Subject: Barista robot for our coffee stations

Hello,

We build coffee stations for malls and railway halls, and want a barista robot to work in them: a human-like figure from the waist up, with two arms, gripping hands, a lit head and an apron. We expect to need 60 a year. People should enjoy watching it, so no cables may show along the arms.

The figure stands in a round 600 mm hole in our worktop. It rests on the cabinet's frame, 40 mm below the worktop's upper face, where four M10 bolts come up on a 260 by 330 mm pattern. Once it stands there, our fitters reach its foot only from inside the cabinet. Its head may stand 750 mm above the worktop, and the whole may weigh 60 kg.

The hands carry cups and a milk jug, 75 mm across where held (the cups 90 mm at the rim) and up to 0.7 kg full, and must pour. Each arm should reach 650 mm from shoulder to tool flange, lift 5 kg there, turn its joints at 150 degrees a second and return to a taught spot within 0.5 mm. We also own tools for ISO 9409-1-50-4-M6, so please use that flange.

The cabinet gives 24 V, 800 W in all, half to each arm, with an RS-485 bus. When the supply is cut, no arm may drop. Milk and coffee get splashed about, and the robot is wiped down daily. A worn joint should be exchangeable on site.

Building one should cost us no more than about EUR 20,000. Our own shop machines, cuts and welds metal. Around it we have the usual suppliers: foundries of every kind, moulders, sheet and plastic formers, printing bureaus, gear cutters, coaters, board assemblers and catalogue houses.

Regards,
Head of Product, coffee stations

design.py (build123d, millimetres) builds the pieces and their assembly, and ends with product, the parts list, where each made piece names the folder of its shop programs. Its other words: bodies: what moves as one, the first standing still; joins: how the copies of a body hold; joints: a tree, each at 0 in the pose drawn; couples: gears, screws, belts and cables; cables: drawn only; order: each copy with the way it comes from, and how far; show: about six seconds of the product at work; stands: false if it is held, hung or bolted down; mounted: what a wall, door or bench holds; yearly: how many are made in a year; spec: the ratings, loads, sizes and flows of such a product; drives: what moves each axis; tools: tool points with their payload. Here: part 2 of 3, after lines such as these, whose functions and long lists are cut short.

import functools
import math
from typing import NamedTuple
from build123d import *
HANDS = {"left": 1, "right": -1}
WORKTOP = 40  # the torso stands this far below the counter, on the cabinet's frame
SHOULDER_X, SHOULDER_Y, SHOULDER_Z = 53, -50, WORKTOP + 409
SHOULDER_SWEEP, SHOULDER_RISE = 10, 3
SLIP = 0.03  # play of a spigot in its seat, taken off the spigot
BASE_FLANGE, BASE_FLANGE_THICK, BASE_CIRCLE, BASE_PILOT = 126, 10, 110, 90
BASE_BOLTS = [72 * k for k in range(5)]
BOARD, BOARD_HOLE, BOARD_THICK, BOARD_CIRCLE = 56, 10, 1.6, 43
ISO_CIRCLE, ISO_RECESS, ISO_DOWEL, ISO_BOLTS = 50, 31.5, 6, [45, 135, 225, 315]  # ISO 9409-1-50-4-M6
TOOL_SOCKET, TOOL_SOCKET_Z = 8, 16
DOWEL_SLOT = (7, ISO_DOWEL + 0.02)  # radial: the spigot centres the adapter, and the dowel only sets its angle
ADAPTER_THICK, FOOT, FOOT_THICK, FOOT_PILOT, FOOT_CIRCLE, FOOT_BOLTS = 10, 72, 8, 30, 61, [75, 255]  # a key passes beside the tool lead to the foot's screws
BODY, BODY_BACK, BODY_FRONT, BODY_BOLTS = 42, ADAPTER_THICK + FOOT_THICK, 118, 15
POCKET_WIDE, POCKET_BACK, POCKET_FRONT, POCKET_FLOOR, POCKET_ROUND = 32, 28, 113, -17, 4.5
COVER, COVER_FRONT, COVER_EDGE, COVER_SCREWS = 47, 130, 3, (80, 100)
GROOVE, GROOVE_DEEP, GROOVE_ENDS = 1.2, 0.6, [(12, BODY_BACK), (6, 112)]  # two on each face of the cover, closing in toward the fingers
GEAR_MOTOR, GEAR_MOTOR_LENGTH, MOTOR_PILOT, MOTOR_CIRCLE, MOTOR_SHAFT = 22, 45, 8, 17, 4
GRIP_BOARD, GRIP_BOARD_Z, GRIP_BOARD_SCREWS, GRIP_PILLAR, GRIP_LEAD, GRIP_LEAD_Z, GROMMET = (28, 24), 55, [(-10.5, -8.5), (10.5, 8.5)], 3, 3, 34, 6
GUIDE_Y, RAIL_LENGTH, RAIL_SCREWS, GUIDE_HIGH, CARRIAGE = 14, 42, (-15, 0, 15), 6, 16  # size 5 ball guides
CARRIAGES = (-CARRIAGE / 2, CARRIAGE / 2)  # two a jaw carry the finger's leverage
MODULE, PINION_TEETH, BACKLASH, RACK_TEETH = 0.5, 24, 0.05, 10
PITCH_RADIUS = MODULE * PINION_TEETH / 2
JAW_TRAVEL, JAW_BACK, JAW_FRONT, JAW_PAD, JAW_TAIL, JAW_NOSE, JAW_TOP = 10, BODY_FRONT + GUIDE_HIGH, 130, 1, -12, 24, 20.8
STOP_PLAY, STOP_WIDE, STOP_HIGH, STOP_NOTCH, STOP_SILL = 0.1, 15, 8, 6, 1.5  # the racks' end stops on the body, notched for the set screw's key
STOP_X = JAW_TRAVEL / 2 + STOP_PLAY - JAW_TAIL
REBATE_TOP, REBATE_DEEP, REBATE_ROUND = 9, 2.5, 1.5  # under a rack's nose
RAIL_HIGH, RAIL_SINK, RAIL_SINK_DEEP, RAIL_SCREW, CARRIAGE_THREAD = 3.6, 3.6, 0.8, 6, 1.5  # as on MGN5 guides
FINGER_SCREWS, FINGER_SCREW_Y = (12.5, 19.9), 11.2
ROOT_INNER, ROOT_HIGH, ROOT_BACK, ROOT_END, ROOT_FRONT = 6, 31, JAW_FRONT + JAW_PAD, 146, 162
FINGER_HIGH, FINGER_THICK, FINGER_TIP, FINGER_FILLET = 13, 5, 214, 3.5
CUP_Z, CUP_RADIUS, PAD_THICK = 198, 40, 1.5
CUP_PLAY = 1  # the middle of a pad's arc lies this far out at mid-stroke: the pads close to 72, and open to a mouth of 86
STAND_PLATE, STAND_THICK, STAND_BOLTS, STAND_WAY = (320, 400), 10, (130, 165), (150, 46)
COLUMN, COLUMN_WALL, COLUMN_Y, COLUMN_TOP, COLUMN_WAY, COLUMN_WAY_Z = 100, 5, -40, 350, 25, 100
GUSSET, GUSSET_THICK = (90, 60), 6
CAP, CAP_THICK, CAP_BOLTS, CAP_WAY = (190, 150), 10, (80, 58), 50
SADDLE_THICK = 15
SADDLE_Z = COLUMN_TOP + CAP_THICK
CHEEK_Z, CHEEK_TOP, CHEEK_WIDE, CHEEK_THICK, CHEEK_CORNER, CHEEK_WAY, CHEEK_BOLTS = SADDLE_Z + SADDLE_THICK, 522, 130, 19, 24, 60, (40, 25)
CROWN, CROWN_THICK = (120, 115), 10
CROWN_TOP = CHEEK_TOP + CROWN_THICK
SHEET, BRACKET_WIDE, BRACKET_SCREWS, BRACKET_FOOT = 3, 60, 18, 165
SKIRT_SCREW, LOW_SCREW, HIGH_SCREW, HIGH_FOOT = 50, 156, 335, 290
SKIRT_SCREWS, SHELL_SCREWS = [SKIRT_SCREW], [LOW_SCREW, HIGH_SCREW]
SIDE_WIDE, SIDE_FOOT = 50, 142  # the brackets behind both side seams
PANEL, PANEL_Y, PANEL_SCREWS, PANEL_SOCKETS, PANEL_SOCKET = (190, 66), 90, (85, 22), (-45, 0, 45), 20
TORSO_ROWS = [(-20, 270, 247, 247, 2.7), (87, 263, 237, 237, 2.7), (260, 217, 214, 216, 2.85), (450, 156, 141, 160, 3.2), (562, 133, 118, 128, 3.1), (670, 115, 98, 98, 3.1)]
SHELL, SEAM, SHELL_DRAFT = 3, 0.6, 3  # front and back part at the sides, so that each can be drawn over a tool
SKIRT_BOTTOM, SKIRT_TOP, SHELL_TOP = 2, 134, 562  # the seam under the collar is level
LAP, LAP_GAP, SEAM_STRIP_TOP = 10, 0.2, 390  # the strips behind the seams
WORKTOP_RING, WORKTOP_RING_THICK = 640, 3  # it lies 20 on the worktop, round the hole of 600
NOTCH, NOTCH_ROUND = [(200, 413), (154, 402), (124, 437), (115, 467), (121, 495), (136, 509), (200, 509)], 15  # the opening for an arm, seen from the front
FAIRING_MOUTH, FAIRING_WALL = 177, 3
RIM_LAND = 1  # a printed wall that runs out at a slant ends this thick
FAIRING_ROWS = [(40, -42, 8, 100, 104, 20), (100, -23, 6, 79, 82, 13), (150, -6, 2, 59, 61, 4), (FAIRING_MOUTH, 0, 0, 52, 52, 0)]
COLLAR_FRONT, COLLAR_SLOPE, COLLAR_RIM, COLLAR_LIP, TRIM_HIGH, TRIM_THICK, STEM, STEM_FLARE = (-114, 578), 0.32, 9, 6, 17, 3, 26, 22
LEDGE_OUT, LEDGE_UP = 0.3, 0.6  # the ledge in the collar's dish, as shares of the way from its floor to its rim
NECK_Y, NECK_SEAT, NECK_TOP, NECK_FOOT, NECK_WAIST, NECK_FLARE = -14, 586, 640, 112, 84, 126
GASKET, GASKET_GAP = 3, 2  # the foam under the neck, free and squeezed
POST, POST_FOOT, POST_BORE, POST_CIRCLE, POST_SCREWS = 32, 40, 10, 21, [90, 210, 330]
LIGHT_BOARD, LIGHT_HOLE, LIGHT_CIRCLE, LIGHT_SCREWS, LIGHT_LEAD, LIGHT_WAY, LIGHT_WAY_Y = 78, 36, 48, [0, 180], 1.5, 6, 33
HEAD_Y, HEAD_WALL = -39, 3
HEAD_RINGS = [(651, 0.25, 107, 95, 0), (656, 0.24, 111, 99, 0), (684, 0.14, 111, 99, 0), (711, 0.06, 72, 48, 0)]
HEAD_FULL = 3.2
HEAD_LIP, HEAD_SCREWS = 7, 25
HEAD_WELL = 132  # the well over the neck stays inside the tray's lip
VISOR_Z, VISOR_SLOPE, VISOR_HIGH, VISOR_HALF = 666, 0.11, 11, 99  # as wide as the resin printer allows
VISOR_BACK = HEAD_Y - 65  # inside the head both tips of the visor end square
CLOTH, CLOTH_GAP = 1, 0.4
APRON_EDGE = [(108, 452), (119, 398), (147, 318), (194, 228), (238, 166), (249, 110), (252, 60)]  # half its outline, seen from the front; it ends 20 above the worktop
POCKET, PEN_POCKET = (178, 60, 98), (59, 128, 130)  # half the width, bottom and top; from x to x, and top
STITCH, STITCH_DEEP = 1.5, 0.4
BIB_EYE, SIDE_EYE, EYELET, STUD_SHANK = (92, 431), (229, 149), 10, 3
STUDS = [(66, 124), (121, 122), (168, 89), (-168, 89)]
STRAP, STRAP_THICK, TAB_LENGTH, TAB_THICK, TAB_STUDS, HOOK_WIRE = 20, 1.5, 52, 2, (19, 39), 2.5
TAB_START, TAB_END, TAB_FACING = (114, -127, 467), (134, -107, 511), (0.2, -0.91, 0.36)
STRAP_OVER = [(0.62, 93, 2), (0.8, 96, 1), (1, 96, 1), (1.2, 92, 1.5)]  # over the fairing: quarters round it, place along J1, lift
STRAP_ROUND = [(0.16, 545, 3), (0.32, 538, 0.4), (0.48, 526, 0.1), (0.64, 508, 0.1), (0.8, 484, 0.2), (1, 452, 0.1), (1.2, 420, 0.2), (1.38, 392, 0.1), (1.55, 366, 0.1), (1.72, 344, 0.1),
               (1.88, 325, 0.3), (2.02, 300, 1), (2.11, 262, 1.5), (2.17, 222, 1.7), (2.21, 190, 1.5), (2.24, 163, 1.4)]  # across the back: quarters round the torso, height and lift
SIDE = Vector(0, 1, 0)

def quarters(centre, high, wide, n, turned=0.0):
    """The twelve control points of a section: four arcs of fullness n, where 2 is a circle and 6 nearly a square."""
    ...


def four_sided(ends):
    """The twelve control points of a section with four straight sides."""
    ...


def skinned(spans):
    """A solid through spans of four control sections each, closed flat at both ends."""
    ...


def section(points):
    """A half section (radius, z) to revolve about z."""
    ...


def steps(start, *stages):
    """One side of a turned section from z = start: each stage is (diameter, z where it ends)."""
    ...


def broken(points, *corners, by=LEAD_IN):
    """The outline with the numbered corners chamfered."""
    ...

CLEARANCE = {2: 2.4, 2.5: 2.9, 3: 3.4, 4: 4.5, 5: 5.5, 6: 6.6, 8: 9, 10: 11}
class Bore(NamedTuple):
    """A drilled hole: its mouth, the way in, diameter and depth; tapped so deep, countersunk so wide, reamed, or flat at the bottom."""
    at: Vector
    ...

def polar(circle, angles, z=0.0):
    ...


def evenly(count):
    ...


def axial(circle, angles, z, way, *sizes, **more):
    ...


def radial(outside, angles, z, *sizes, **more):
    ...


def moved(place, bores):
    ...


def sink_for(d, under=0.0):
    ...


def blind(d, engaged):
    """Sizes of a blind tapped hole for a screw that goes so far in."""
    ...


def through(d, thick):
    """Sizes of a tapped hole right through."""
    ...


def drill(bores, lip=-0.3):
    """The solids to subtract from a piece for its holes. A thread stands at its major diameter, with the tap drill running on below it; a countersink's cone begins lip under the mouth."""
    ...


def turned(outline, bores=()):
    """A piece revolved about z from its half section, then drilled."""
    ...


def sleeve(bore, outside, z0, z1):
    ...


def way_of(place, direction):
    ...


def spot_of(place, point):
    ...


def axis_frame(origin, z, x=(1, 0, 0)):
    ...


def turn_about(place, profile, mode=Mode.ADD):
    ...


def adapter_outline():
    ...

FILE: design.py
def adapter_holes():
    top = ADAPTER_THICK
    return (axial(ISO_CIRCLE, ISO_BOLTS, top, -1, CLEARANCE[6], top + 1) + axial(ISO_CIRCLE, ISO_BOLTS, top, -1, 11, 6.5, flat=True)
            + axial(FOOT_CIRCLE, FOOT_BOLTS, top, -1, *through(4, top)))


def make_adapter():
    with BuildPart() as adapter:
        add(turned(adapter_outline(), adapter_holes()))
        with BuildSketch():
            with Locations((ISO_CIRCLE / 2, 0)):
                SlotOverall(*DOWEL_SLOT)
        extrude(amount=ADAPTER_THICK, mode=Mode.SUBTRACT)
    return adapter.part


BODY_CORNERS = [Vector(x * BODY_BOLTS, y * BODY_BOLTS) for x in (-1, 1) for y in (-1, 1)]
UP, ACROSS, AHEAD = Vector(0, 0, 1), Vector(1, 0, 0), Vector(0, -1, 0)


def foot_outline():
    outside = steps(ADAPTER_THICK - 2, (FOOT_PILOT - SLIP, ADAPTER_THICK), (FOOT, BODY_BACK))
    return broken(broken(outside + steps(BODY_BACK, (20, ADAPTER_THICK - 2)), 3, by=1), 0, 2)


def foot_holes():
    return (axial(FOOT_CIRCLE, FOOT_BOLTS, BODY_BACK, -1, CLEARANCE[4], FOOT_THICK + 1) + axial(FOOT_CIRCLE, FOOT_BOLTS, BODY_BACK, -1, 7.5, 4.4, flat=True)
            + [Bore(p + UP * ADAPTER_THICK, UP, CLEARANCE[3], FOOT_THICK + 1, sink=sink_for(3, 0.1)) for p in BODY_CORNERS])


def make_gripper_foot():
    return turned(foot_outline(), foot_holes())


def body_holes():
    wall, floor = BODY_FRONT - POCKET_FRONT, POCKET_FLOOR + BODY / 2
    return ([Bore(p + UP * BODY_BACK, UP, *blind(3, 6.1)) for p in BODY_CORNERS]
            + [Bore(UP * BODY_FRONT, -UP, MOTOR_PILOT + 0.05, wall + 1, reamed=True)]
            + axial(MOTOR_CIRCLE, [0, 180], BODY_FRONT, -1, CLEARANCE[3], wall + 1, sink=sink_for(3, 0.1))
            + [Bore(Vector(x, y * GUIDE_Y, BODY_FRONT), -UP, *blind(2, RAIL_SCREW - RAIL_HIGH + RAIL_SINK_DEEP)) for x in RAIL_SCREWS for y in (-1, 1)]
            + [Bore(Vector(0, -BODY / 2, z), SIDE, *through(3, floor)) for z in COVER_SCREWS]
            + [Bore(Vector(x, -BODY / 2, GRIP_BOARD_Z - y), SIDE, *through(2, floor)) for x, y in GRIP_BOARD_SCREWS]
            + [Bore(Vector(0, -BODY / 2, GRIP_LEAD_Z), SIDE, GROMMET, floor + 1)])


def make_gripper_body():
    with BuildPart() as body:
        with BuildSketch(Plane.XY.offset(BODY_BACK)):
            Rectangle(BODY, BODY)
        extrude(amount=BODY_FRONT - BODY_BACK)
        with BuildSketch(Plane.XY.offset(BODY_FRONT)):
            Rectangle(BODY, STOP_WIDE)
            Rectangle(2 * STOP_X, STOP_WIDE, mode=Mode.SUBTRACT)
        extrude(amount=STOP_HIGH)
        with Locations((0, 0, BODY_FRONT + STOP_SILL)):
            Box(BODY, STOP_NOTCH, STOP_HIGH, align=(Align.CENTER, Align.CENTER, Align.MIN), mode=Mode.SUBTRACT)
        with BuildSketch(Plane.XZ.offset(-BODY / 2)):
            with Locations((0, (POCKET_BACK + POCKET_FRONT) / 2)):
                RectangleRounded(POCKET_WIDE, POCKET_FRONT - POCKET_BACK, POCKET_ROUND)
        extrude(amount=BODY / 2 - POCKET_FLOOR, mode=Mode.SUBTRACT)
        add(drill(body_holes()), mode=Mode.SUBTRACT)
    return body.part


def cover_holes():
    return [Bore(Vector(0, -COVER / 2, z), SIDE, CLEARANCE[3], 3, sink=sink_for(3)) for z in COVER_SCREWS]


def make_gripper_cover():
    with BuildPart() as cover:
        with BuildSketch(Plane.XY.offset(BODY_BACK)) as wall:
            Rectangle(COVER, COVER)
            chamfer(wall.vertices(), COVER_EDGE)
            Rectangle(BODY + 0.5, BODY + 0.5, mode=Mode.SUBTRACT)
        extrude(amount=COVER_FRONT - BODY_BACK)
        for angle in evenly(4):
            with BuildSketch(Plane(Rot(0, 0, angle) * Plane.XZ.offset(COVER / 2).location)):
                for side in (-1, 1):
                    SlotArc(Edge.make_line(*((side * x, z) for x, z in GROOVE_ENDS)), GROOVE)
            extrude(amount=-GROOVE_DEEP, mode=Mode.SUBTRACT)
        with Locations((0, 0, JAW_BACK - 1)):
            Box(2 * COVER, BODY + 0.5, COVER, align=(Align.CENTER, Align.CENTER, Align.MIN), mode=Mode.SUBTRACT)  # the jaws run out at the sides
        with BuildSketch(Plane.XZ.offset(BODY / 2)):
            SlotCenterPoint((0, BODY_BACK), (0, GRIP_LEAD_Z), GROMMET + 0.6)  # the cover slides off forward, past the lead's grommet
        extrude(amount=COVER - BODY, mode=Mode.SUBTRACT)
        add(drill(cover_holes()), mode=Mode.SUBTRACT)
    return cover.part


PINION_HUB, PINION_BACK, PINION_FACE, PINION_FRONT = 10, BODY_FRONT + 0.5, JAW_BACK + 0.2, JAW_FRONT - 0.2
PRESSURE = math.radians(20)


def pinion_blank():
    return steps(PINION_BACK, (PINION_HUB, PINION_FACE), (2 * (PITCH_RADIUS + MODULE), PINION_FRONT)) + steps(PINION_FRONT, (MOTOR_SHAFT + 0.02, PINION_BACK))


def pinion_holes():
    return radial(PINION_HUB, [0], (PINION_BACK + PINION_FACE) / 2, *through(3, 3))


def make_pinion():
    base, root, tip = PITCH_RADIUS * math.cos(PRESSURE), PITCH_RADIUS - 1.25 * MODULE, PITCH_RADIUS + MODULE
    involute = lambda a: math.tan(a) - a
    half = lambda r: (math.pi * MODULE / 2 - BACKLASH) / (2 * PITCH_RADIUS) + involute(PRESSURE) - involute(math.acos(min(base / r, 1)))
    flank = [root, base, PITCH_RADIUS, (PITCH_RADIUS + tip) / 2, tip]
    tooth = [(r, -half(r)) for r in flank] + [(r, half(r)) for r in flank[::-1]]
    with BuildPart() as pinion:
        revolve(section(sleeve(MOTOR_SHAFT + 0.02, PINION_HUB, PINION_BACK, PINION_FACE)), Axis.Z)
        with BuildSketch(Plane.XY.offset(PINION_FACE)):
            Polygon(*[(r * math.cos(a + k * math.tau / PINION_TEETH), r * math.sin(a + k * math.tau / PINION_TEETH)) for k in range(PINION_TEETH) for r, a in tooth], align=None)
            Circle(MOTOR_SHAFT / 2 + 0.01, mode=Mode.SUBTRACT)
        extrude(amount=PINION_FRONT - PINION_FACE)
        add(drill(pinion_holes()), mode=Mode.SUBTRACT)
    return pinion.part


def carriage_spots(z):
    return [Vector(x, GUIDE_Y + y, z) for x in CARRIAGES for y in (-4, 4)]


CARRIAGE_SCREW = 4
CARRIAGE_SEAT = JAW_BACK + CARRIAGE_SCREW - CARRIAGE_THREAD + 0.2  # the screws stop short of the floor of the carriage's holes


def rack_holes():
    top = JAW_FRONT + JAW_PAD
    return ([Bore(p, -UP, CLEARANCE[2], top - JAW_BACK + 1) for p in carriage_spots(top)] + [Bore(p, -UP, 4.2, top - CARRIAGE_SEAT, flat=True) for p in carriage_spots(top)]
            + [Bore(Vector(x, FINGER_SCREW_Y, top), -UP, *through(3, top - JAW_BACK)) for x in FINGER_SCREWS])


RACK_GAPS = [math.pi * MODULE * k for k in range(-RACK_TEETH // 2, RACK_TEETH // 2 + 1)]


def make_rack():
    """A jaw: the rack that the pinion drives, with a pad for the finger. Shut, its tail meets one of the body's stops; open, the end of its rebate meets the other."""
    tips, roots = PITCH_RADIUS - MODULE, PITCH_RADIUS + 1.25 * MODULE
    gap = lambda y: (math.pi * MODULE / 2 + BACKLASH) / 2 + (PITCH_RADIUS - y) * math.tan(PRESSURE)
    with BuildPart() as rack:
        with Locations((JAW_TAIL, tips, JAW_BACK)):
            Box(JAW_NOSE - JAW_TAIL, JAW_TOP - tips, JAW_FRONT + JAW_PAD - JAW_BACK, align=Align.MIN)
        with Locations((JAW_TAIL, tips, JAW_FRONT)):
            Box(ROOT_INNER - JAW_TAIL, JAW_TOP, JAW_PAD, align=Align.MIN, mode=Mode.SUBTRACT)
        with BuildSketch(Plane.XY.offset(JAW_BACK)):
            with Locations([(x, 0) for x in RACK_GAPS]):
                Polygon((-gap(tips), tips), (gap(tips), tips), (gap(roots), roots), (-gap(roots), roots), align=None)
        extrude(amount=JAW_FRONT + JAW_PAD - JAW_BACK, mode=Mode.SUBTRACT)
        with BuildSketch(Plane.XY.offset(JAW_BACK)):
            with Locations((-JAW_TAIL, 0)):
                RectangleRounded(JAW_NOSE, REBATE_TOP, REBATE_ROUND, align=Align.MIN)
        extrude(amount=REBATE_DEEP, mode=Mode.SUBTRACT)
        add(drill(rack_holes()), mode=Mode.SUBTRACT)
    return rack.part


def finger_plan():
    """The finger seen from above, in x and z: a root block and an arc round the cup."""
    inner = CUP_RADIUS + PAD_THICK
    with BuildSketch() as plan:
        with Locations((CUP_PLAY, CUP_Z)):
            Circle(inner + FINGER_THICK)
        with Locations((ROOT_INNER, ROOT_BACK)):
            Rectangle(2 * inner, FINGER_TIP - ROOT_BACK, align=Align.MIN, mode=Mode.INTERSECT)
            Rectangle(JAW_NOSE - ROOT_INNER, ROOT_FRONT - ROOT_BACK, align=Align.MIN)
        with Locations((CUP_PLAY, CUP_Z)):
            Circle(inner, mode=Mode.SUBTRACT)
        fillet(plan.vertices().filter_by(lambda v: abs(v.X - JAW_NOSE) < 0.01 and ROOT_BACK + 1 < v.Y < ROOT_FRONT - 1), FINGER_FILLET)
    return plan.sketch


def finger_holes():
    return [Bore(Vector(x, FINGER_SCREW_Y, ROOT_END), -UP, CLEARANCE[3], ROOT_END - ROOT_BACK + 1, sink=sink_for(3)) for x in FINGER_SCREWS]


def make_finger():
    with BuildPart() as finger:
        extrude(Plane.XZ * finger_plan(), FINGER_HIGH / 2, both=True)
        with Locations((ROOT_INNER, 0, ROOT_BACK)):
            Box(JAW_NOSE - ROOT_INNER, ROOT_HIGH, ROOT_END - ROOT_BACK, align=(Align.MIN, Align.CENTER, Align.MIN))
        add(drill(finger_holes()), mode=Mode.SUBTRACT)
    return finger.part


PAD_ARC = (-55, 22)  # degrees round the cup, from across the gripper toward the tips


def make_finger_pad():
    """About the cup's axis."""
    with BuildPart() as pad:
        revolve(Rot(0, 0, PAD_ARC[0]) * section(sleeve(2 * CUP_RADIUS, 2 * (CUP_RADIUS + PAD_THICK), -FINGER_HIGH / 2, FINGER_HIGH / 2)), Axis.Z, PAD_ARC[1] - PAD_ARC[0])
    return pad.part


def make_gripper_board():
    with BuildPart() as board:
        with BuildSketch():
            Rectangle(*GRIP_BOARD)
            with Locations(GRIP_BOARD_SCREWS):
                Circle(1.1, mode=Mode.SUBTRACT)
        extrude(amount=BOARD_THICK)
    return board.part


# ---------------------------------------------------------------- bought parts of a gripper
def gear_motor_holes():
    return axial(MOTOR_CIRCLE, [0, 180], POCKET_FRONT, -1, 3, 5, 5)


def gear_motor():
    back = POCKET_FRONT - GEAR_MOTOR_LENGTH
    outline = [(0, back), *steps(back, (GEAR_MOTOR, POCKET_FRONT), (MOTOR_PILOT, POCKET_FRONT + 2)), *steps(POCKET_FRONT + 2, (MOTOR_SHAFT + 0.04, POCKET_FRONT - 8)), (0, POCKET_FRONT - 8)]
    return turned(outline, gear_motor_holes())


def gear_motor_shaft():
    with BuildPart() as spindle:
        revolve(section(sleeve(0, MOTOR_SHAFT, POCKET_FRONT - 8, PINION_FRONT)), Axis.Z)
        with Locations((MOTOR_SHAFT / 2 - 0.5, 0, PINION_BACK)):
            Box(1, MOTOR_SHAFT, PINION_FRONT, align=(Align.MIN, Align.CENTER, Align.MIN), mode=Mode.SUBTRACT)
    return spindle.part


def rail_profile(play):
    half = [(2.5 + play, 0), (2.5 + play, 1.9), (2.1 + play, 2.4), (2.5 + play, 2.9), (2.5 + play, RAIL_HIGH + play)]
    return Plane.YZ * Face(Wire.make_polygon(half + [(-y, z) for y, z in half[::-1]]))


def guide_rail():
    mouths = [Vector(x, 0, RAIL_HIGH) for x in RAIL_SCREWS]
    with BuildPart() as bar:
        extrude(rail_profile(0), RAIL_LENGTH / 2, both=True)
        add(drill([Bore(p, -UP, CLEARANCE[2], 4) for p in mouths] + [Bore(p, -UP, RAIL_SINK, RAIL_SINK_DEEP, flat=True) for p in mouths]), mode=Mode.SUBTRACT)
    return bar.part


def carriage_holes():
    return [Bore(Vector(0, y, GUIDE_HIGH), -UP, 2, CARRIAGE_THREAD, CARRIAGE_THREAD, flat=True) for y in (-4, 4)]


def guide_carriage():
    with BuildPart() as block:
        with Locations((0, 0, 1.5)):
            Box(CARRIAGE, 12, GUIDE_HIGH - 1.5, align=(Align.CENTER, Align.CENTER, Align.MIN))
        extrude(rail_profile(0.02), RAIL_LENGTH / 2, both=True, mode=Mode.SUBTRACT)
        add(drill(carriage_holes()), mode=Mode.SUBTRACT)
    return block.part


def tool_socket():
    """M8 socket; z = 0 is the flange's outside."""
    return turned([(0, -12), *steps(-12, (TOOL_SOCKET - 0.04, 0), (11, 2), (TOOL_SOCKET, 7)), (0, 7)])


def tool_plug():
    return turned([(0, 7.6), *steps(7.6, (TOOL_SOCKET, 2.5)), *steps(2.5, (10.5, 11), (8, 17)), (0, 17)])


def grommet(hole, wall, bore):
    """Its flange lies on the wall at z = 0, and its bead springs out behind it."""
    return turned(steps(-2, (hole + 3, 0), (hole, wall)) + [(hole / 2 + 0.7, wall), (hole / 2 - 0.2, wall + 1)] + steps(wall + 1, (bore, -2)))


# ================================================================ stand
def shoulder_plane(hand):
    """Upright, in the middle of a shoulder plate's outer face; z points outward."""
    return Pos(hand * SHOULDER_X, SHOULDER_Y, SHOULDER_Z) * Rot(0, 0, -hand * SHOULDER_SWEEP) * axis_frame((0, 0, 0), (hand, 0, 0), (0, hand, 0))


def arm_mount(hand):
    return shoulder_plane(hand) * MOUNT


MOUNT = Rot(-SHOULDER_RISE, 0, 0) * Rot(0, 0, 90)  # the arm base on its plate
CHEEK_MIDDLE = -CHEEK_THICK + 7.5


def corners(half_x, half_y, y=0, z=0):
    return [Vector(a * half_x, y + b * half_y, z) for a in (-1, 1) for b in (-1, 1)]


def cheek_edge_holes(top):
    y, d = (CHEEK_TOP - SHOULDER_Z, 6) if top else (CHEEK_Z - SHOULDER_Z, 8)
    return [Bore(Vector(side * CHEEK_BOLTS[top], y, CHEEK_MIDDLE), SIDE * (-1 if top else 1), *blind(d, 10 if top else 14)) for side in (-1, 1)]


def cheek_face_holes():
    return moved(MOUNT, axial(BASE_CIRCLE, BASE_BOLTS, 0, -1, *through(5, CHEEK_THICK + 4)))


def cheek_outline():
    low, high, half = CHEEK_Z - SHOULDER_Z, CHEEK_TOP - SHOULDER_Z, CHEEK_WIDE / 2
    return [(-half, low), (half, low), (half, high - CHEEK_CORNER), (half - CHEEK_CORNER, high), (CHEEK_CORNER - half, high), (-half, high - CHEEK_CORNER)]


def make_shoulder_plate():
    with BuildPart() as plate:
        with BuildSketch(Plane.XY.offset(-CHEEK_THICK)):
            Polygon(*cheek_outline(), align=None)
            Circle(CHEEK_WAY / 2, mode=Mode.SUBTRACT)
        extrude(amount=2 * CHEEK_THICK)
        split(bisect_by=Plane(MOUNT), keep=Keep.BOTTOM)
        revolve(**turn_about(MOUNT, section(sleeve(0, BASE_PILOT, -3, 1)), Mode.SUBTRACT))
        add(drill(cheek_face_holes() + cheek_edge_holes(0) + cheek_edge_holes(1)), mode=Mode.SUBTRACT)
    return plate.part


def cheek_feet(top):
    return [spot_of(shoulder_plane(hand), b.at) for hand in HANDS.values() for b in cheek_edge_holes(top)]


def flat_plate(size, y, z, thick, corner, ways, bores):
    with BuildPart() as plate:
        with BuildSketch(Plane.XY.offset(z)):
            with Locations((0, y)):
                RectangleRounded(*size, corner)
            for d, at in ways:
                with Locations((0, at)):
                    Circle(d / 2, mode=Mode.SUBTRACT)
        extrude(amount=thick)
        add(drill(bores), mode=Mode.SUBTRACT)
    return plate.part


def stand_taps(spots, d=5):
    return [Bore(p + UP * STAND_THICK, -UP, *through(d, STAND_THICK)) for p in spots]


LOW_FEET, SIDE_FEET, PANEL_FEET = corners(BRACKET_SCREWS, BRACKET_FOOT + 15), corners(SIDE_FOOT + 9, BRACKET_SCREWS), corners(*PANEL_SCREWS, PANEL_Y)


def stand_tapped_holes():
    return stand_taps(corners(*STAND_BOLTS), 10) + stand_taps(LOW_FEET + SIDE_FEET + PANEL_FEET)


def make_base_plate():
    with BuildPart() as plate:
        with BuildSketch():
            RectangleRounded(*STAND_PLATE, 40)
            with Locations((0, PANEL_Y)):
                RectangleRounded(*STAND_WAY, 15, mode=Mode.SUBTRACT)
        extrude(amount=STAND_THICK)
        add(drill(stand_tapped_holes()), mode=Mode.SUBTRACT)
    return plate.part


def column_holes():
    back, front = COLUMN_Y + COLUMN / 2, COLUMN_Y - COLUMN / 2
    brackets = [Bore(Vector(x * BRACKET_SCREWS, y, HIGH_FOOT - 18), way, *through(5, COLUMN_WALL)) for x in (-1, 1) for y, way in ((back, -SIDE), (front, SIDE))]
    return brackets + [Bore(Vector(0, back, COLUMN_WAY_Z), -SIDE, COLUMN_WAY, COLUMN_WALL + 1)]


def make_column():
    with BuildPart() as column:
        with BuildSketch(Plane.XY.offset(STAND_THICK)):
            with Locations((0, COLUMN_Y)):
                RectangleRounded(COLUMN, COLUMN, 2 * COLUMN_WALL)
                RectangleRounded(COLUMN - 2 * COLUMN_WALL, COLUMN - 2 * COLUMN_WALL, COLUMN_WALL, mode=Mode.SUBTRACT)
        extrude(amount=COLUMN_TOP - STAND_THICK)
        add(drill(column_holes()), mode=Mode.SUBTRACT)
    return column.part


GUSSET_OUTLINE = [(8, 0), (GUSSET[0], 0), (GUSSET[0], 10), (10, 2 * GUSSET[1]), (0, 2 * GUSSET[1]), (0, 8)]


def make_gusset():
    with BuildPart() as gusset:
        with BuildSketch():
            Polygon(*GUSSET_OUTLINE, align=None)
        extrude(amount=GUSSET_THICK)
    return gusset.part


def cap_holes():
    return [Bore(p, -UP, *through(8, CAP_THICK)) for p in corners(*CAP_BOLTS, COLUMN_Y, SADDLE_Z)]


def make_column_cap():
    return flat_plate(CAP, COLUMN_Y, COLUMN_TOP, CAP_THICK, 10, [(CAP_WAY, COLUMN_Y)], cap_holes())


def saddle_holes():
    feet = [p - UP * SADDLE_THICK for p in cheek_feet(0)]
    return ([Bore(p, UP, CLEARANCE[8], SADDLE_THICK + 1) for p in corners(*CAP_BOLTS, COLUMN_Y, SADDLE_Z) + feet] + [Bore(p, UP, 15, 9, flat=True) for p in feet])


def make_saddle():
    return flat_plate(CAP, COLUMN_Y, SADDLE_Z, SADDLE_THICK, 10, [(CAP_WAY, COLUMN_Y)], saddle_holes())


def post_spots(z):
    return [p + SIDE * NECK_Y for p in polar(POST_CIRCLE, POST_SCREWS, z)]


def crown_holes():
    return ([Bore(p, UP, CLEARANCE[6], CROWN_THICK + 1) for p in cheek_feet(1)] + [Bore(p, UP, CLEARANCE[4], CROWN_THICK + 1) for p in post_spots(CHEEK_TOP)]
            + [Bore(Vector(0, NECK_Y, CHEEK_TOP), UP, POST_BORE, CROWN_THICK + 1)])


def make_top_plate():
    return flat_plate(CROWN, COLUMN_Y, CHEEK_TOP, CROWN_THICK, 10, [], crown_holes())


# ================================================================ torso
def smooth(rings, places):
    """Spans on a smooth curve through the rings, which lie at those places along it."""
    rates = []
    for k in range(len(rings)):
        a, b = max(k - 1, 0), min(k + 1, len(rings) - 1)
        rates.append([(q - p) / (places[b] - places[a]) for p, q in zip(rings[a], rings[b])])
    return [[a, [p + v * (t - s) / 3 for p, v in zip(a, u)], [p - v * (t - s) / 3 for p, v in zip(b, w)], b] for a, b, u, w, s, t in zip(rings, rings[1:], rates, rates[1:], places, places[1:])]


@functools.cache
def torso_spans(grow=0.0):
    """The torso's surface, moved outward by grow. Both halves lean in from their seam, for draft."""
    rings = []
    for k, (z, wide, front, back, n) in enumerate(TORSO_ROWS):
        below, above = TORSO_ROWS[max(k - 1, 0)], TORSO_ROWS[min(k + 1, len(TORSO_ROWS) - 1)]
        wide, front, back = (v + grow * math.hypot(1, (above[i] - below[i]) / (above[0] - below[0])) for i, v in ((1, wide), (2, front), (3, back)))
        ring = [Vector(p.X, p.Y * (back if p.Y > 0 else front), z) for p in quarters(Vector(), ACROSS * wide, SIDE, n)]
        for i in (1, 5, 7, 11):
            ring[i] -= ACROSS * math.copysign(abs(ring[i].Y) * math.tan(math.radians(SHELL_DRAFT)), ring[i].X)
        rings.append(ring)
    return smooth(rings, [row[0] for row in TORSO_ROWS])


@functools.cache
def torso(grow=0.0):
    return skinned(torso_spans(grow))


def on_curve(controls, f):
    return sum((p * w for p, w in zip(controls, ((1 - f) ** 3, 3 * f * (1 - f) ** 2, 3 * f * f * (1 - f), f ** 3))), Vector())


def torso_ring(z, grow=0.0):
    span = next(s for s in torso_spans(grow) if z <= s[3][0].Z)
    return [on_curve(column, (z - span[0][0].Z) / (span[3][0].Z - span[0][0].Z)) for column in zip(*span)]


def on_ring(ring, quarter):
    """The point so many quarters round a section."""
    return on_curve([ring[(3 * math.floor(quarter) + i) % 12] for i in range(4)], quarter % 1)


def tangent_plane(ring_at, quarter, along, facing=1):
    """Touches a body so many quarters round it, and so far along it."""
    point = lambda a, b: on_ring(ring_at(along + b), quarter + a)
    return Plane(point(0, 0), z_dir=(point(0.05, 0) - point(-0.05, 0)).cross(point(0, 1) - point(0, -1)) * facing)


def torso_point(x, z, back=False, grow=0.0):
    """The point of the torso at x and z, on the front or on the back."""
    ring = torso_ring(z, grow)
    arc, low, high = [ring[i] for i in ((0, 1, 2, 3) if back else (0, 11, 10, 9))], 0.0, 1.0
    for _ in range(30):
        f = (low + high) / 2
        low, high = (f, high) if on_curve(arc, f).X > abs(x) else (low, f)
    return Vector(x, on_curve(arc, low).Y, z)


def torso_plane(x, z, back=False, grow=0.0):
    """Tangent to the torso there, with z pointing outward and x level."""
    along, up = (torso_point(x + a, z + b, back, grow) - torso_point(x - a, z - b, back, grow) for a, b in ((0.5, 0), (0, 0.5)))
    return Plane(torso_point(x, z, back, grow), x_dir=along, z_dir=along.cross(up) * (-1 if back else 1))


def middle_holes(heights, back):
    """The low brackets are alike, so the low holes of the back lie in line with those of the front."""
    bores = []
    for x, z in ((side * BRACKET_SCREWS, z) for z in heights for side in (-1, 1)):
        plane = torso_plane(x, z, back)
        mouth, way = plane.origin, -plane.z_dir
        if back and z <= LOW_SCREW:
            twin = moved(Rot(0, 0, 180), middle_holes([z], False))[x < 0]
            mouth, way = twin.at + twin.way * (mouth - twin.at).dot(twin.way), twin.way
        bores.append(Bore(mouth, way, CLEARANCE[3], SHELL + 1, sink=sink_for(3, 0.15)))
    return bores


def flank_plane(z, grow=0.0):
    """Tangent to the torso's left flank, where a screw stands just in front of the seam."""
    low, high = 3.5, 4.0
    for _ in range(30):
        quarter = (low + high) / 2
        low, high = (quarter, high) if on_ring(torso_ring(z, grow), quarter).Y < -BRACKET_SCREWS else (low, quarter)
    ring_at = functools.partial(torso_ring, grow=grow)
    return Plane(on_ring(ring_at(z), quarter), z_dir=tangent_plane(ring_at, quarter - 0.01, z).z_dir)


def flank_holes(heights, back, hands=(1, -1)):
    """Flush white screws beside both side seams"""
    flip = lambda v, hand: Vector(hand * v.X, -v.Y if back else v.Y, v.Z)
    return [Bore(flip(plane.origin, hand), flip(-plane.z_dir, hand), CLEARANCE[3], SHELL + 1, sink=sink_for(3, 0.15)) for plane in map(flank_plane, heights) for hand in hands]


def shell_holes(heights, back):
    return middle_holes(heights, back) + flank_holes(heights, back)


def seen_from(back, outline):
    """An outline in x and z, laid just off the seam and facing the front or the back."""
    return dict(to_extrude=Plane.XZ.offset(SEAM / 2 * (-1 if back else 1)) * outline, amount=400, dir=SIDE * (1 if back else -1))


def shell(z0, z1, back, bores=(), openings=(), grow=0.0):
    with BuildSketch() as outline:
        with Locations((0, z0)):
            Rectangle(600, z1 - z0, align=(Align.CENTER, Align.MIN))
        for opening in openings:
            add(opening, mode=Mode.SUBTRACT)
    with BuildPart() as half:
        add(torso(grow))
        extrude(**seen_from(back, outline.sketch), mode=Mode.INTERSECT)
        if bores:
            add(drill(bores, lip=0.14), mode=Mode.SUBTRACT)
        add(torso(grow - SHELL), mode=Mode.SUBTRACT)
    return half.part


def make_skirt():
    return shell(SKIRT_BOTTOM, SKIRT_TOP - SEAM, False, shell_holes(SKIRT_SCREWS, False))


def make_waist_strip():
    """Cemented into a skirt's upper edge; the shell closes over it all round"""
    return shell(SKIRT_TOP - LAP, SKIRT_TOP + LAP, False, grow=-SHELL - LAP_GAP)


def make_worktop_ring():
    """Half of the flat rubber ring that is cemented round the skirts and closes the worktop's hole"""
    edge = torso_ring(WORKTOP, LAP_GAP)
    with BuildPart() as ring:
        with BuildSketch(Plane.XY.offset(WORKTOP)):
            Circle(WORKTOP_RING / 2)
        extrude(amount=WORKTOP_RING_THICK)
        add(skinned(between([p - UP for p in edge], [p + UP * (WORKTOP_RING_THICK + 1) for p in edge])), mode=Mode.SUBTRACT)
        split(bisect_by=Plane.XZ.offset(LAP_GAP / 2))
    return ring.part


def make_seam_strip():
    """Bonded behind the rear shell's side edge; the front shell closes over it"""
    low = SKIRT_TOP + LAP + 1
    with BuildPart() as strip:
        with Locations((0, 0, low)):
            Box(TORSO_ROWS[0][1], 2 * LAP, SEAM_STRIP_TOP - low, align=(Align.MIN, Align.CENTER, Align.MIN))
        add(torso(-SHELL - LAP_GAP), mode=Mode.INTERSECT)
        add(torso(-2 * SHELL - LAP_GAP), mode=Mode.SUBTRACT)
    return strip.part


def notch(hand):
    with BuildSketch() as opening:
        Polygon(*[(hand * x, z) for x, z in NOTCH[::-hand]], align=None)
        fillet(opening.vertices(), NOTCH_ROUND)
    return opening.sketch

def make_front_shell():
    return shell(SKIRT_TOP + SEAM, SHELL_TOP, False, shell_holes(SHELL_SCREWS, False), [notch(hand) for hand in HANDS.values()])


def make_rear_shell():
    return shell(SKIRT_TOP + SEAM, SHELL_TOP, True, shell_holes(SHELL_SCREWS, True))


@functools.cache
def fairing_spans(wall=0.0):
    """The cone round the left arm's base; with wall, its inside, which runs out past both ends."""
    ahead, up, places = way_of(arm_mount(1), SIDE), way_of(arm_mount(1), ACROSS), [row[0] for row in FAIRING_ROWS]
    reach = {places[0]: -1, places[-1]: 1} if wall else {}
    centre = lambda z, forward, rise: spot_of(arm_mount(1), UP * (z + reach.get(z, 0))) + ahead * forward + up * rise
    return smooth([quarters(centre(*shifts), ahead * (deep - wall) - up * lean, up * (high - wall), 2) for *shifts, deep, high, lean in FAIRING_ROWS], places)


def fairing_ring(along):
    k = next(k for k, row in enumerate(FAIRING_ROWS[1:]) if along <= row[0])
    return [on_curve(column, (along - FAIRING_ROWS[k][0]) / (FAIRING_ROWS[k + 1][0] - FAIRING_ROWS[k][0])) for column in zip(*fairing_spans()[k])]


@functools.cache
def fairing_bounds():
    """A funnel from the torso's middle through the line where the fairing's foot is RIM_LAND thick; it cuts that foot off square."""
    with BuildPart() as cone:
        add(skinned(fairing_spans()))
        add(torso(LAP_GAP + RIM_LAND), mode=Mode.SUBTRACT)
        foot = Wire(cone.edges(Select.NEW))
    rays = [foot @ (a / 360) - UP * SHOULDER_Z for a in evenly(60)]
    with BuildPart() as funnel:
        for x in (SHOULDER_X, TORSO_ROWS[0][1]):
            with BuildSketch(Plane.YZ.offset(x)):
                with BuildLine():
                    Spline([(x * ray.Y / ray.X, SHOULDER_Z + x * ray.Z / ray.X) for ray in rays], periodic=True)
                make_face()
        loft(ruled=True)
    return funnel.part


@functools.cache
def fairing(hand, back):
    mount = arm_mount(1)
    cut = Plane(spot_of(mount, SIDE * (0.15 * (-1 if back else 1))), z_dir=way_of(mount, SIDE))
    with BuildPart() as half:
        add(skinned(fairing_spans()))
        split(bisect_by=cut, keep=Keep.BOTTOM if back else Keep.TOP)
        add(skinned(fairing_spans(FAIRING_WALL)), mode=Mode.SUBTRACT)
        add(torso(LAP_GAP), mode=Mode.SUBTRACT)
        add(fairing_bounds(), mode=Mode.INTERSECT)
        if hand < 0:
            mirror(about=Plane.YZ, mode=Mode.REPLACE)
    return half.part


def make_left_front_fairing():
    return fairing(1, False)


def make_left_rear_fairing():
    return fairing(1, True)


def make_right_front_fairing():
    return fairing(-1, False)


def make_right_rear_fairing():
    return fairing(-1, True)


# ---------------------------------------------------------------- sheet brackets
BEND_RADIUS, SHELL_PAD, TAB_GAP = 3, 5, 4.4


def bent(line, wide, bores):
    """A strip whose middle follows the line in y and z."""
    with BuildPart() as strip:
        with BuildSketch(Plane.YZ):
            with BuildLine():
                FilletPolyline(*line, radius=BEND_RADIUS + SHEET / 2)
            trace(line_width=SHEET)
        extrude(amount=wide / 2, both=True)
        add(drill(bores), mode=Mode.SUBTRACT)
    return strip.part


def tab_line(z0, z1, back):
    """The middle of a tab that stands off the inside of the shell by its squeezed pads, between two heights."""
    a, b = (torso_plane(BRACKET_SCREWS, z, back).offset(-SHELL - TAB_GAP - SHEET / 2).origin for z in (z0, z1))
    return lambda z: (a.Y + (b.Y - a.Y) * (z - a.Z) / (b.Z - a.Z), z)


def tab_holes(bores):
    return [Bore(b.at + b.way * (SHELL + TAB_GAP - 0.5), b.way, *through(3, SHEET + 0.7)) for b in bores]


def foot_holes_over(spots):
    return [Bore(p + UP * (STAND_THICK + SHEET), -UP, CLEARANCE[5], SHEET + 1) for p in spots]


def low_bracket():
    tab, level = tab_line(SKIRT_SCREW, LOW_SCREW, False), STAND_THICK + SHEET / 2
    feet = foot_holes_over(p for p in LOW_FEET if p.Y < 0)
    return [(-BRACKET_FOOT, level), tab(level), tab(LOW_SCREW + 10)], BRACKET_WIDE, feet + tab_holes(middle_holes([SKIRT_SCREW, LOW_SCREW], False))


def high_bracket(back):
    way, low, high = 1 if back else -1, HIGH_SCREW - 22, HIGH_SCREW + 14
    tab, root = tab_line(HIGH_SCREW - 5, HIGH_SCREW + 5, back), COLUMN_Y + way * (COLUMN + SHEET) / 2
    feet = [Bore(b.at - b.way * SHEET, b.way, CLEARANCE[5], SHEET + 1) for b in column_holes()[:4] if b.way.Y * way < 0]
    return [(root, HIGH_FOOT - 32), (root, HIGH_FOOT), tab(low), tab(high)], BRACKET_WIDE, feet + tab_holes(middle_holes([HIGH_SCREW], back))


FLANK = Rot(0, 0, 90)  # a side bracket on the left flank


def side_bracket():
    """It stands behind a side seam, and both skirts and both shells are screwed to it."""
    heights, level, past = SKIRT_SCREWS + SHELL_SCREWS, STAND_THICK + SHEET / 2, 16
    behind = lambda z: Vector(-flank_plane(z, -SHELL - TAB_GAP - SHEET / 2).origin.X, z)
    on_line = lambda a, b, z: a + (b - a) * ((z - a.Y) / (b.Y - a.Y))
    ankle = behind(SKIRT_SCREW + past)
    knee = on_line(ankle, behind(LOW_SCREW), LOW_SCREW + past)
    line = [Vector(-SIDE_FOOT, level), on_line(ankle, behind(SKIRT_SCREW), level), ankle, knee, on_line(knee, behind(HIGH_SCREW), HIGH_SCREW + past)]
    bores = foot_holes_over(p for p in SIDE_FEET if p.X > 0) + tab_holes(flank_holes(heights, False, [1]) + flank_holes(heights, True, [1]))
    return [(p.X, p.Y) for p in line], SIDE_WIDE, moved(FLANK.inverse(), bores)


def panel_holes():
    return foot_holes_over(PANEL_FEET) + [Bore(Vector(x, PANEL_Y, STAND_THICK), UP, PANEL_SOCKET + 0.3, SHEET + 1) for x in PANEL_SOCKETS]


def make_low_bracket():
    return bent(*low_bracket())


def make_front_bracket():
    return bent(*high_bracket(False))


def make_rear_bracket():
    return bent(*high_bracket(True))


def make_side_bracket():
    return bent(*side_bracket())


def make_socket_panel():
    return flat_plate(PANEL, PANEL_Y, STAND_THICK, SHEET, 6, [], panel_holes())


def panel_socket():
    return turned([(0, -16), *steps(-16, (PANEL_SOCKET - 4, -10), (PANEL_SOCKET, 0), (PANEL_SOCKET + 5, 2), (PANEL_SOCKET, 9)), *steps(9, (PANEL_SOCKET - 4, 3)), (0, 3)])


def ring_nut(d):
    with BuildPart() as nut:
        with BuildSketch():
            RegularPolygon(d / 2 + 3, 6, major_radius=False)
            Circle(d / 2, mode=Mode.SUBTRACT)
        extrude(amount=-4)
    return nut.part


# ================================================================ collar, neck and head
def collar_plane(lower=0.0):
    return Plane((0, COLLAR_FRONT[0], COLLAR_FRONT[1] - lower), x_dir=ACROSS, z_dir=(0, -COLLAR_SLOPE, 1))


def dish(wall=0.0):
    """The hollow in the collar that the neck stands in."""
    level = lambda p, rise: Vector(p.X, p.Y, COLLAR_FRONT[1] + COLLAR_SLOPE * (p.Y - COLLAR_FRONT[0]) + rise)
    rim = quarters(SIDE * -5, ACROSS * (124 - COLLAR_RIM + wall), SIDE * (110 - COLLAR_RIM + wall), 3.1)
    seat = quarters(Vector(0, NECK_Y, NECK_SEAT - 6 - wall), ACROSS * (NECK_FOOT / 2 + 14 + wall), SIDE * (NECK_FOOT / 2 + 14 + wall), 2)
    top = [level(p, 1.5 - wall) for p in rim]
    ledge = [a + (b - a) * LEDGE_OUT + UP * ((b.Z - a.Z) * (LEDGE_UP - LEDGE_OUT)) for a, b in zip(seat, top)]
    return skinned(between(seat, ledge, top))


COLLAR_HUB = NECK_SEAT - 18
ON_POST = Pos(0, NECK_Y, 0)


def light_spots(z):
    return [p + SIDE * NECK_Y for p in polar(LIGHT_CIRCLE, LIGHT_SCREWS, z)]


def make_collar():
    with BuildPart() as room:
        add(torso(-SHELL - 3))
        split(bisect_by=collar_plane(4), keep=Keep.BOTTOM)
        add(dish(3.5), mode=Mode.SUBTRACT)
    rim = torso_ring(SHELL_TOP + 3, -SHELL - 0.3)
    with BuildPart() as lip:
        add(skinned(between([p - UP * (COLLAR_LIP + 3) for p in rim], rim)))
        bore = torso_ring(SHELL_TOP + 4, -SHELL - 3.5)
        add(skinned(between([p - UP * (COLLAR_LIP + 5) for p in bore], bore)), mode=Mode.SUBTRACT)
    with BuildPart() as collar:
        add(torso())
        split(bisect_by=Plane.XY.offset(SHELL_TOP + 2 * SEAM))
        split(bisect_by=collar_plane(), keep=Keep.BOTTOM)
        add(room.part, mode=Mode.SUBTRACT)
        add(lip.part)
        add(dish(), mode=Mode.SUBTRACT)
        seat = [(0, COLLAR_HUB), *steps(COLLAR_HUB, (LIGHT_CIRCLE + 10, NECK_SEAT - 8), (NECK_FOOT + 4, NECK_SEAT - GASKET_GAP), (NECK_FOOT - 12.6, NECK_SEAT + 1.5)), (0, NECK_SEAT + 1.5)]
        revolve(**turn_about(ON_POST, section(seat)))
        add(drill([Bore(Vector(0, NECK_Y, NECK_SEAT + 1.5), -UP, POST + 0.4, 22), Bore(Vector(0, NECK_Y + LIGHT_WAY_Y, NECK_SEAT + 1.5), -UP, LIGHT_WAY, 16)]
                  + [Bore(Vector(0, NECK_Y + LIGHT_CIRCLE / 2, NECK_SEAT + 1.5), -UP, 8, 2.5, flat=True)]  # clears the pins of the light board's socket
                  + [Bore(p, -UP, 2.3, 12) for p in light_spots(NECK_SEAT + 1.5)]), mode=Mode.SUBTRACT)
    return collar.part


def trim(zone):
    """A black overlay on the torso, as far as the zone reaches."""
    with BuildPart() as overlay:
        add(torso(0.15 + TRIM_THICK))
        add(zone, mode=Mode.INTERSECT)
        add(torso(0.15), mode=Mode.SUBTRACT)
    return overlay.part


def make_collar_trim():
    """The band under the collar's rim."""
    with BuildPart() as zone:
        with BuildSketch(collar_plane(1)):
            Rectangle(400, 700)
        extrude(amount=-(TRIM_HIGH - 1) / math.hypot(1, COLLAR_SLOPE))
        split(bisect_by=Plane.XY.offset(SHELL_TOP + SEAM))
    return trim(zone.part)


def make_chest_trim():
    """The stem from the band down to the apron; it comes off with the front shell."""
    low, top, reach = APRON_EDGE[0][1] + 1, SHELL_TOP - 1.5, STEM / 2 + STEM_FLARE
    with BuildPart() as zone:
        with BuildSketch(Plane.XZ.offset(60)):
            with BuildLine():
                Polyline((-STEM / 2, top - STEM_FLARE), (-STEM / 2, low), (STEM / 2, low), (STEM / 2, top - STEM_FLARE))
                RadiusArc((STEM / 2, top - STEM_FLARE), (reach, top), STEM_FLARE)
                Polyline((reach, top), (reach, SHELL_TOP), (-reach, SHELL_TOP), (-reach, top))
                RadiusArc((-reach, top), (-STEM / 2, top - STEM_FLARE), STEM_FLARE)
            make_face()
        extrude(amount=150, dir=AHEAD)
    return trim(zone.part)


def make_neck_gasket():
    with BuildPart() as gasket:
        with BuildSketch():
            Circle(NECK_FOOT / 2)
            Circle(NECK_FOOT / 2 - 6, mode=Mode.SUBTRACT)
        extrude(amount=GASKET)
    return gasket.part


def post_outline():
    return broken(steps(CROWN_TOP, (POST_FOOT, COLLAR_HUB), (POST, NECK_TOP)) + steps(NECK_TOP, (POST_BORE, CROWN_TOP)), 0, 3, 4, 5)


def post_holes():
    return axial(POST_CIRCLE, POST_SCREWS, CROWN_TOP, 1, *blind(4, 10)) + axial(POST_CIRCLE, POST_SCREWS, NECK_TOP, -1, *blind(4, 8))


def make_head_post():
    return turned(post_outline(), post_holes())


def make_neck():
    waist = (NECK_SEAT + NECK_TOP) / 2 - 2
    with BuildPart() as neck:
        with BuildSketch(Plane.XZ):
            with BuildLine():
                ThreePointArc((NECK_FOOT / 2, NECK_SEAT + RIM_LAND), (NECK_WAIST / 2 + 1, waist), (NECK_FLARE / 2, NECK_TOP - RIM_LAND))
                Polyline((NECK_FLARE / 2, NECK_TOP - RIM_LAND), (NECK_FLARE / 2, NECK_TOP), (NECK_FLARE / 2 - 7, NECK_TOP))
                ThreePointArc((NECK_FLARE / 2 - 7, NECK_TOP), (NECK_WAIST / 2 - 2, waist), (NECK_FOOT / 2 - 6, NECK_SEAT + 2))
                Polyline((NECK_FOOT / 2 - 6, NECK_SEAT + 2), (NECK_FOOT / 2 - 6, NECK_SEAT), (NECK_FOOT / 2, NECK_SEAT), (NECK_FOOT / 2, NECK_SEAT + RIM_LAND))
            make_face()
        revolve(axis=Axis.Z)
    return neck.part


def make_light_board():
    with BuildPart() as board:
        with BuildSketch():
            Circle(LIGHT_BOARD / 2)
            Circle(LIGHT_HOLE / 2, mode=Mode.SUBTRACT)
            with Locations(polar(LIGHT_CIRCLE, LIGHT_SCREWS)):
                Circle(1.6, mode=Mode.SUBTRACT)
            with Locations((0, LIGHT_WAY_Y)):
                Circle(LIGHT_WAY / 2, mode=Mode.SUBTRACT)
        extrude(amount=BOARD_THICK)
    return board.part


def head_ring(z, slope, wide, deep, shift, inset=0.0):
    return quarters(Vector(0, HEAD_Y + shift, z), ACROSS * (wide - inset), Vector(0, 1, slope) * (deep - inset), HEAD_FULL)


def between(*rings):
    """Straight spans from ring to ring."""
    return [[[p + (q - p) * f for p, q in zip(a, b)] for f in (0, 1 / 3, 2 / 3, 1)] for a, b in zip(rings, rings[1:])]


@functools.cache
def head_body(inset=0.0):
    bottom, belt, brow, crown = HEAD_RINGS
    first = [head_ring(belt[0] - 6, *belt[1:], inset)] if inset else [head_ring(*bottom), head_ring(*belt)]
    return skinned(between(*first, head_ring(brow[0] - inset / 2, *brow[1:], inset), head_ring(crown[0] - inset, *crown[1:], inset / 2)))


def head_floor_plane(rise=0.0):
    return Plane((0, HEAD_Y, HEAD_RINGS[1][0] + rise), x_dir=ACROSS, z_dir=(0, -HEAD_RINGS[1][1], 1))


def visor_slot(grow=0.0):
    with BuildSketch(Plane((0, HEAD_Y, VISOR_Z), x_dir=ACROSS, z_dir=(0, -1, -VISOR_SLOPE))) as slot:
        SlotOverall(2 * (VISOR_HALF + grow), VISOR_HIGH + 2 * grow)
    return dict(to_extrude=slot.sketch, amount=130)


def head_screw_holes():
    back = HEAD_Y + HEAD_RINGS[1][3]
    return [Bore(Vector(x * HEAD_SCREWS, back - 0.4, HEAD_RINGS[1][0] + HEAD_RINGS[1][1] * HEAD_RINGS[1][3] + 5.5), -SIDE, 3.2, HEAD_WALL + 0.5, flat=True) for x in (-1, 1)]


def make_head_cap():
    with BuildPart() as cap:
        add(head_body())
        split(bisect_by=head_floor_plane(0.2))
        add(head_body(HEAD_WALL), mode=Mode.SUBTRACT)
        extrude(**visor_slot(0.1), mode=Mode.SUBTRACT)
        add(drill(head_screw_holes() + [b._replace(d=6.2, depth=0.01) for b in head_screw_holes()]), mode=Mode.SUBTRACT)
    return cap.part


def make_visor():
    with BuildPart() as visor:
        extrude(**visor_slot())
        add(head_body(), mode=Mode.INTERSECT)
        add(head_body(HEAD_WALL), mode=Mode.SUBTRACT)
        split(bisect_by=Plane.XZ.offset(-VISOR_BACK))
    return visor.part


STRIP_Y, STRIP_HALF, STRIP_HIGH = HEAD_Y - 74, 75, 8
STRIP_Z = VISOR_Z + VISOR_SLOPE * (STRIP_Y - HEAD_Y)


def make_head_tray():
    bottom, belt = HEAD_RINGS[:2]
    inset = HEAD_WALL + 0.3
    with BuildPart() as tray:
        add(skinned(between(head_ring(*bottom), head_ring(*belt))))
        add(skinned(between(head_ring(belt[0] - 1, *belt[1:], inset), head_ring(belt[0] + HEAD_LIP, *belt[1:], inset))))
        add(skinned(between(head_ring(bottom[0] + HEAD_WALL, *bottom[1:], HEAD_WALL), head_ring(belt[0] + HEAD_LIP + 1, *belt[1:], inset + HEAD_WALL))), mode=Mode.SUBTRACT)
        well = Plane((0, HEAD_Y, bottom[0] + 2), x_dir=ACROSS, z_dir=(0, -bottom[1], 1))
        with BuildPart(mode=Mode.PRIVATE) as boss:
            revolve(**turn_about(ON_POST, section([(0, NECK_TOP), (NECK_FLARE / 2 + 1, NECK_TOP), (NECK_FLARE / 2 + 16, NECK_TOP + 45), (0, NECK_TOP + 45)])))
            split(bisect_by=well, keep=Keep.BOTTOM)
        add(boss.part)
        revolve(**turn_about(ON_POST, section(sleeve(0, NECK_FLARE - 24, NECK_TOP, NECK_TOP + 4))))
        revolve(**turn_about(ON_POST, section([(0, NECK_TOP + 4), (NECK_FLARE / 2 - 14, NECK_TOP + 4), (NECK_FLARE / 2 - 2, NECK_TOP + 12), *steps(NECK_TOP + 28, (HEAD_WELL, NECK_TOP + 46)), (0, NECK_TOP + 46)]), Mode.SUBTRACT))
        with Locations((0, STRIP_Y, bottom[0] + bottom[1] * (STRIP_Y - HEAD_Y) + 1.5)):
            Box(2 * STRIP_HALF, 3, STRIP_Z + STRIP_HIGH / 2 - bottom[0] - bottom[1] * (STRIP_Y - HEAD_Y), align=(Align.CENTER, Align.MIN, Align.MIN))  # carries the visor's LED strip
        for b in head_screw_holes():
            with Locations(b.at - SIDE * (inset + 0.1) + UP * 4):
                Box(9, 10, 13, align=(Align.CENTER, Align.MAX, Align.MAX))
        add(drill([Bore(p, -UP, CLEARANCE[4], 6) for p in post_spots(NECK_TOP + 4)] + [Bore(Vector(0, NECK_Y, NECK_TOP + 4), -UP, POST_BORE, 6)]
                  + [b._replace(d=2.3, depth=12) for b in head_screw_holes()]), mode=Mode.SUBTRACT)
    return tray.part


def led_strip():
    with BuildPart() as strip:
        Box(2 * STRIP_HALF, 1, STRIP_HIGH, align=(Align.CENTER, Align.MAX, Align.CENTER))
        with Locations([(10 * k, -1, 0) for k in range(-7, 8)]):
            Box(3.5, 1, 2.8, align=(Align.CENTER, Align.MAX, Align.CENTER))
    return strip.part


# ================================================================ apron
EYES = [(hand * x, z) for x, z in (BIB_EYE, SIDE_EYE) for hand in HANDS.values()]
APRON_FACE, POCKET_FACE = CLOTH_GAP + CLOTH, CLOTH_GAP + 2 * CLOTH + 0.1


def cloth(outline, face, holes, stitching=None):
    """A panel that lies on the chest, with holes (x, z, diameter) punched through it, and drawn in along its stitching."""
    planes = [(torso_plane(x, z, grow=face), d) for x, z, d in holes]
    with BuildPart() as panel:
        add(torso(face))
        extrude(**seen_from(False, outline), mode=Mode.INTERSECT)
        add(torso(face - CLOTH), mode=Mode.SUBTRACT)
        add(drill([Bore(plane.origin, -plane.z_dir, d, 2 * CLOTH) for plane, d in planes]), mode=Mode.SUBTRACT)
        if stitching:
            with BuildPart(mode=Mode.SUBTRACT):
                extrude(**seen_from(False, stitching))
                add(torso(face - STITCH_DEEP), mode=Mode.SUBTRACT)
    return panel.part


def apron():
    with BuildSketch() as outline:
        with BuildLine():
            Spline(*APRON_EDGE[:5])
            Polyline(*APRON_EDGE[4:], (0, APRON_EDGE[-1][1]))
            Line((0, APRON_EDGE[0][1]), APRON_EDGE[0])
            mirror(about=Plane.YZ)
        make_face()
    return cloth(outline.sketch, APRON_FACE, [(x, z, EYELET + 1) for x, z in EYES])


def apron_pocket():
    """The wide pocket, parted in the middle, and the two pen slots that stand out of it."""
    (half, low, high), (left, right, top) = POCKET, PEN_POCKET
    with BuildSketch() as outline:
        Polygon((-half, low), (half, low), (half, high), (right, high), (right, top), (left, top), (left, high), (-half, high), align=None)
    with BuildSketch() as stitching:
        with Locations((0, (low + high) / 2)):
            Rectangle(STITCH, high - low + 2)
        with Locations(((left + right) / 2, high + 2)):
            Rectangle(right - left + 2, STITCH)
            Rectangle(STITCH, top - high, align=(Align.CENTER, Align.MIN))
    return cloth(outline.sketch, POCKET_FACE, [(x, z, STUD_SHANK) for x, z in STUDS], stitching.sketch)


def eyelet():
    r = EYELET / 2
    return turned([(r, -CLOTH), (r + 0.5, -CLOTH), (r + 0.5, 0), (r + 4, 0), (r + 3.4, 1.1), (r + 2, 1.5), (r, 1.1)])


def stud():
    return turned([(0, -CLOTH), (STUD_SHANK / 2, -CLOTH), (STUD_SHANK / 2, 0), (4, 0), (3.6, 1.1), (2, 1.9), (0, 2.1)])


def handed(point, hand):
    return Vector(hand * Vector(point).X, Vector(point).Y, Vector(point).Z)


def tab_plane(hand):
    """The leather tab that ends a shoulder strap: x runs up the strap, z points outward."""
    along, outward = handed(Vector(TAB_END) - Vector(TAB_START), hand).normalized(), handed(TAB_FACING, hand)
    return Plane(handed(TAB_START, hand), x_dir=along, z_dir=outward - along * outward.dot(along))


def hook_plane(hand):
    """From the tab's eye toward the bib's eyelet; gives the plane and the hook's length."""
    eye = torso_plane(hand * BIB_EYE[0], BIB_EYE[1], grow=APRON_FACE)
    start = tab_plane(hand).from_local_coords((0, 0, TAB_THICK / 2))
    reach = eye.origin + eye.z_dir * (2 + HOOK_WIRE) - start
    across = tab_plane(hand).y_dir
    return Plane(start, x_dir=reach, z_dir=across.cross(reach)), reach.length


def strap_tab():
    with BuildPart() as tab:
        with BuildSketch():
            SlotOverall(2 * TAB_LENGTH, STRAP)
            split(bisect_by=Plane.YZ)
        extrude(amount=TAB_THICK)
        with BuildSketch(Plane.XZ):
            with Locations((0, TAB_THICK / 2)):
                Circle(HOOK_WIRE / 2 + TAB_THICK)
        extrude(amount=STRAP / 2 - 2, both=True)
        with Locations((0, 0, TAB_THICK / 2)):
            Cylinder(HOOK_WIRE / 2 + 0.7, STRAP, rotation=(90, 0, 0), mode=Mode.SUBTRACT)
        add(drill([Bore(Vector(x, 0, TAB_THICK), -UP, STUD_SHANK, TAB_THICK) for x in TAB_STUDS]), mode=Mode.SUBTRACT)
    return tab.part


def snap_hook():
    """Along x: a D-ring in the tab's eye, the swivel, and the hook with its nose in the eyelet."""
    length = hook_plane(1)[1]
    with BuildPart() as hook:
        with BuildSketch():
            with Locations((5.5, 0)):
                RectangleRounded(11 + HOOK_WIRE, STRAP + 3 + 2 * HOOK_WIRE, 3.5)
                RectangleRounded(11 - HOOK_WIRE, STRAP + 3, 1, mode=Mode.SUBTRACT)
            SlotCenterPoint(((12 + length) / 2, 0), (length, 0), 4)
        extrude(amount=HOOK_WIRE / 2, both=True)
        with Locations((18, 0, 0)):
            Cylinder(3.2, 9, rotation=(0, 90, 0))
        with Locations((length, 0, 0)):
            Cylinder(1.5, 4.5, align=(Align.CENTER, Align.CENTER, Align.MAX))
    return hook.part


def strap(hand):
    """Webbing from a tab over the shoulder and across the back to the apron's other side."""
    tab, crossing = tab_plane(1), (STRAP_THICK + 0.3) * (hand < 0)
    planes = [Plane(tab.from_local_coords((x, 0, -STRAP_THICK)), z_dir=tab.z_dir) for x in (TAB_LENGTH - 20, TAB_LENGTH - 10, TAB_LENGTH)]
    planes += [tangent_plane(fairing_ring, quarter, along, -1).offset(lift) for quarter, along, lift in STRAP_OVER]
    planes += [tangent_plane(torso_ring, quarter, z).offset(lift + crossing * (abs(quarter - 1) < 0.3)) for quarter, z, lift in STRAP_ROUND]
    stations = [(handed(plane.origin, hand), handed(plane.z_dir, hand)) for plane in planes]
    rings, places = [], [0.0]
    for k, (p, out) in enumerate(stations):
        wide = (stations[min(k + 1, len(stations) - 1)][0] - stations[max(k - 1, 0)][0]).cross(out).normalized() * (STRAP / 2)
        rings.append(four_sided([p + wide, p + wide + out * STRAP_THICK, p - wide + out * STRAP_THICK, p - wide]))
        places.append(places[-1] + (p - stations[max(k - 1, 0)][0]).length)
    with BuildPart() as webbing:
        add(skinned(smooth(rings, places[1:])))
    return webbing.part


# ================================================================ the robot, put together
PIECES, SHAPES, PLACES, BODIES = {}, {}, {}, {"frame": []}
JOINS, JOINTS, COUPLES, DRIVES, TOOLS, CABLES = [], [], [], [], [], []
WHITE, SATIN, STEEL, ALLOY = "#f2f1ed paint", "#b4b4b6 aluminium", "steel", "aluminium 6061-T6"


def made(name, material, finish, **more):
    PIECES[name] = {"folder": name.lower().replace(" ", "_"), "material": material, "finish": finish, **more}
    SHAPES[name] = globals()["make_" + PIECES[name]["folder"]]
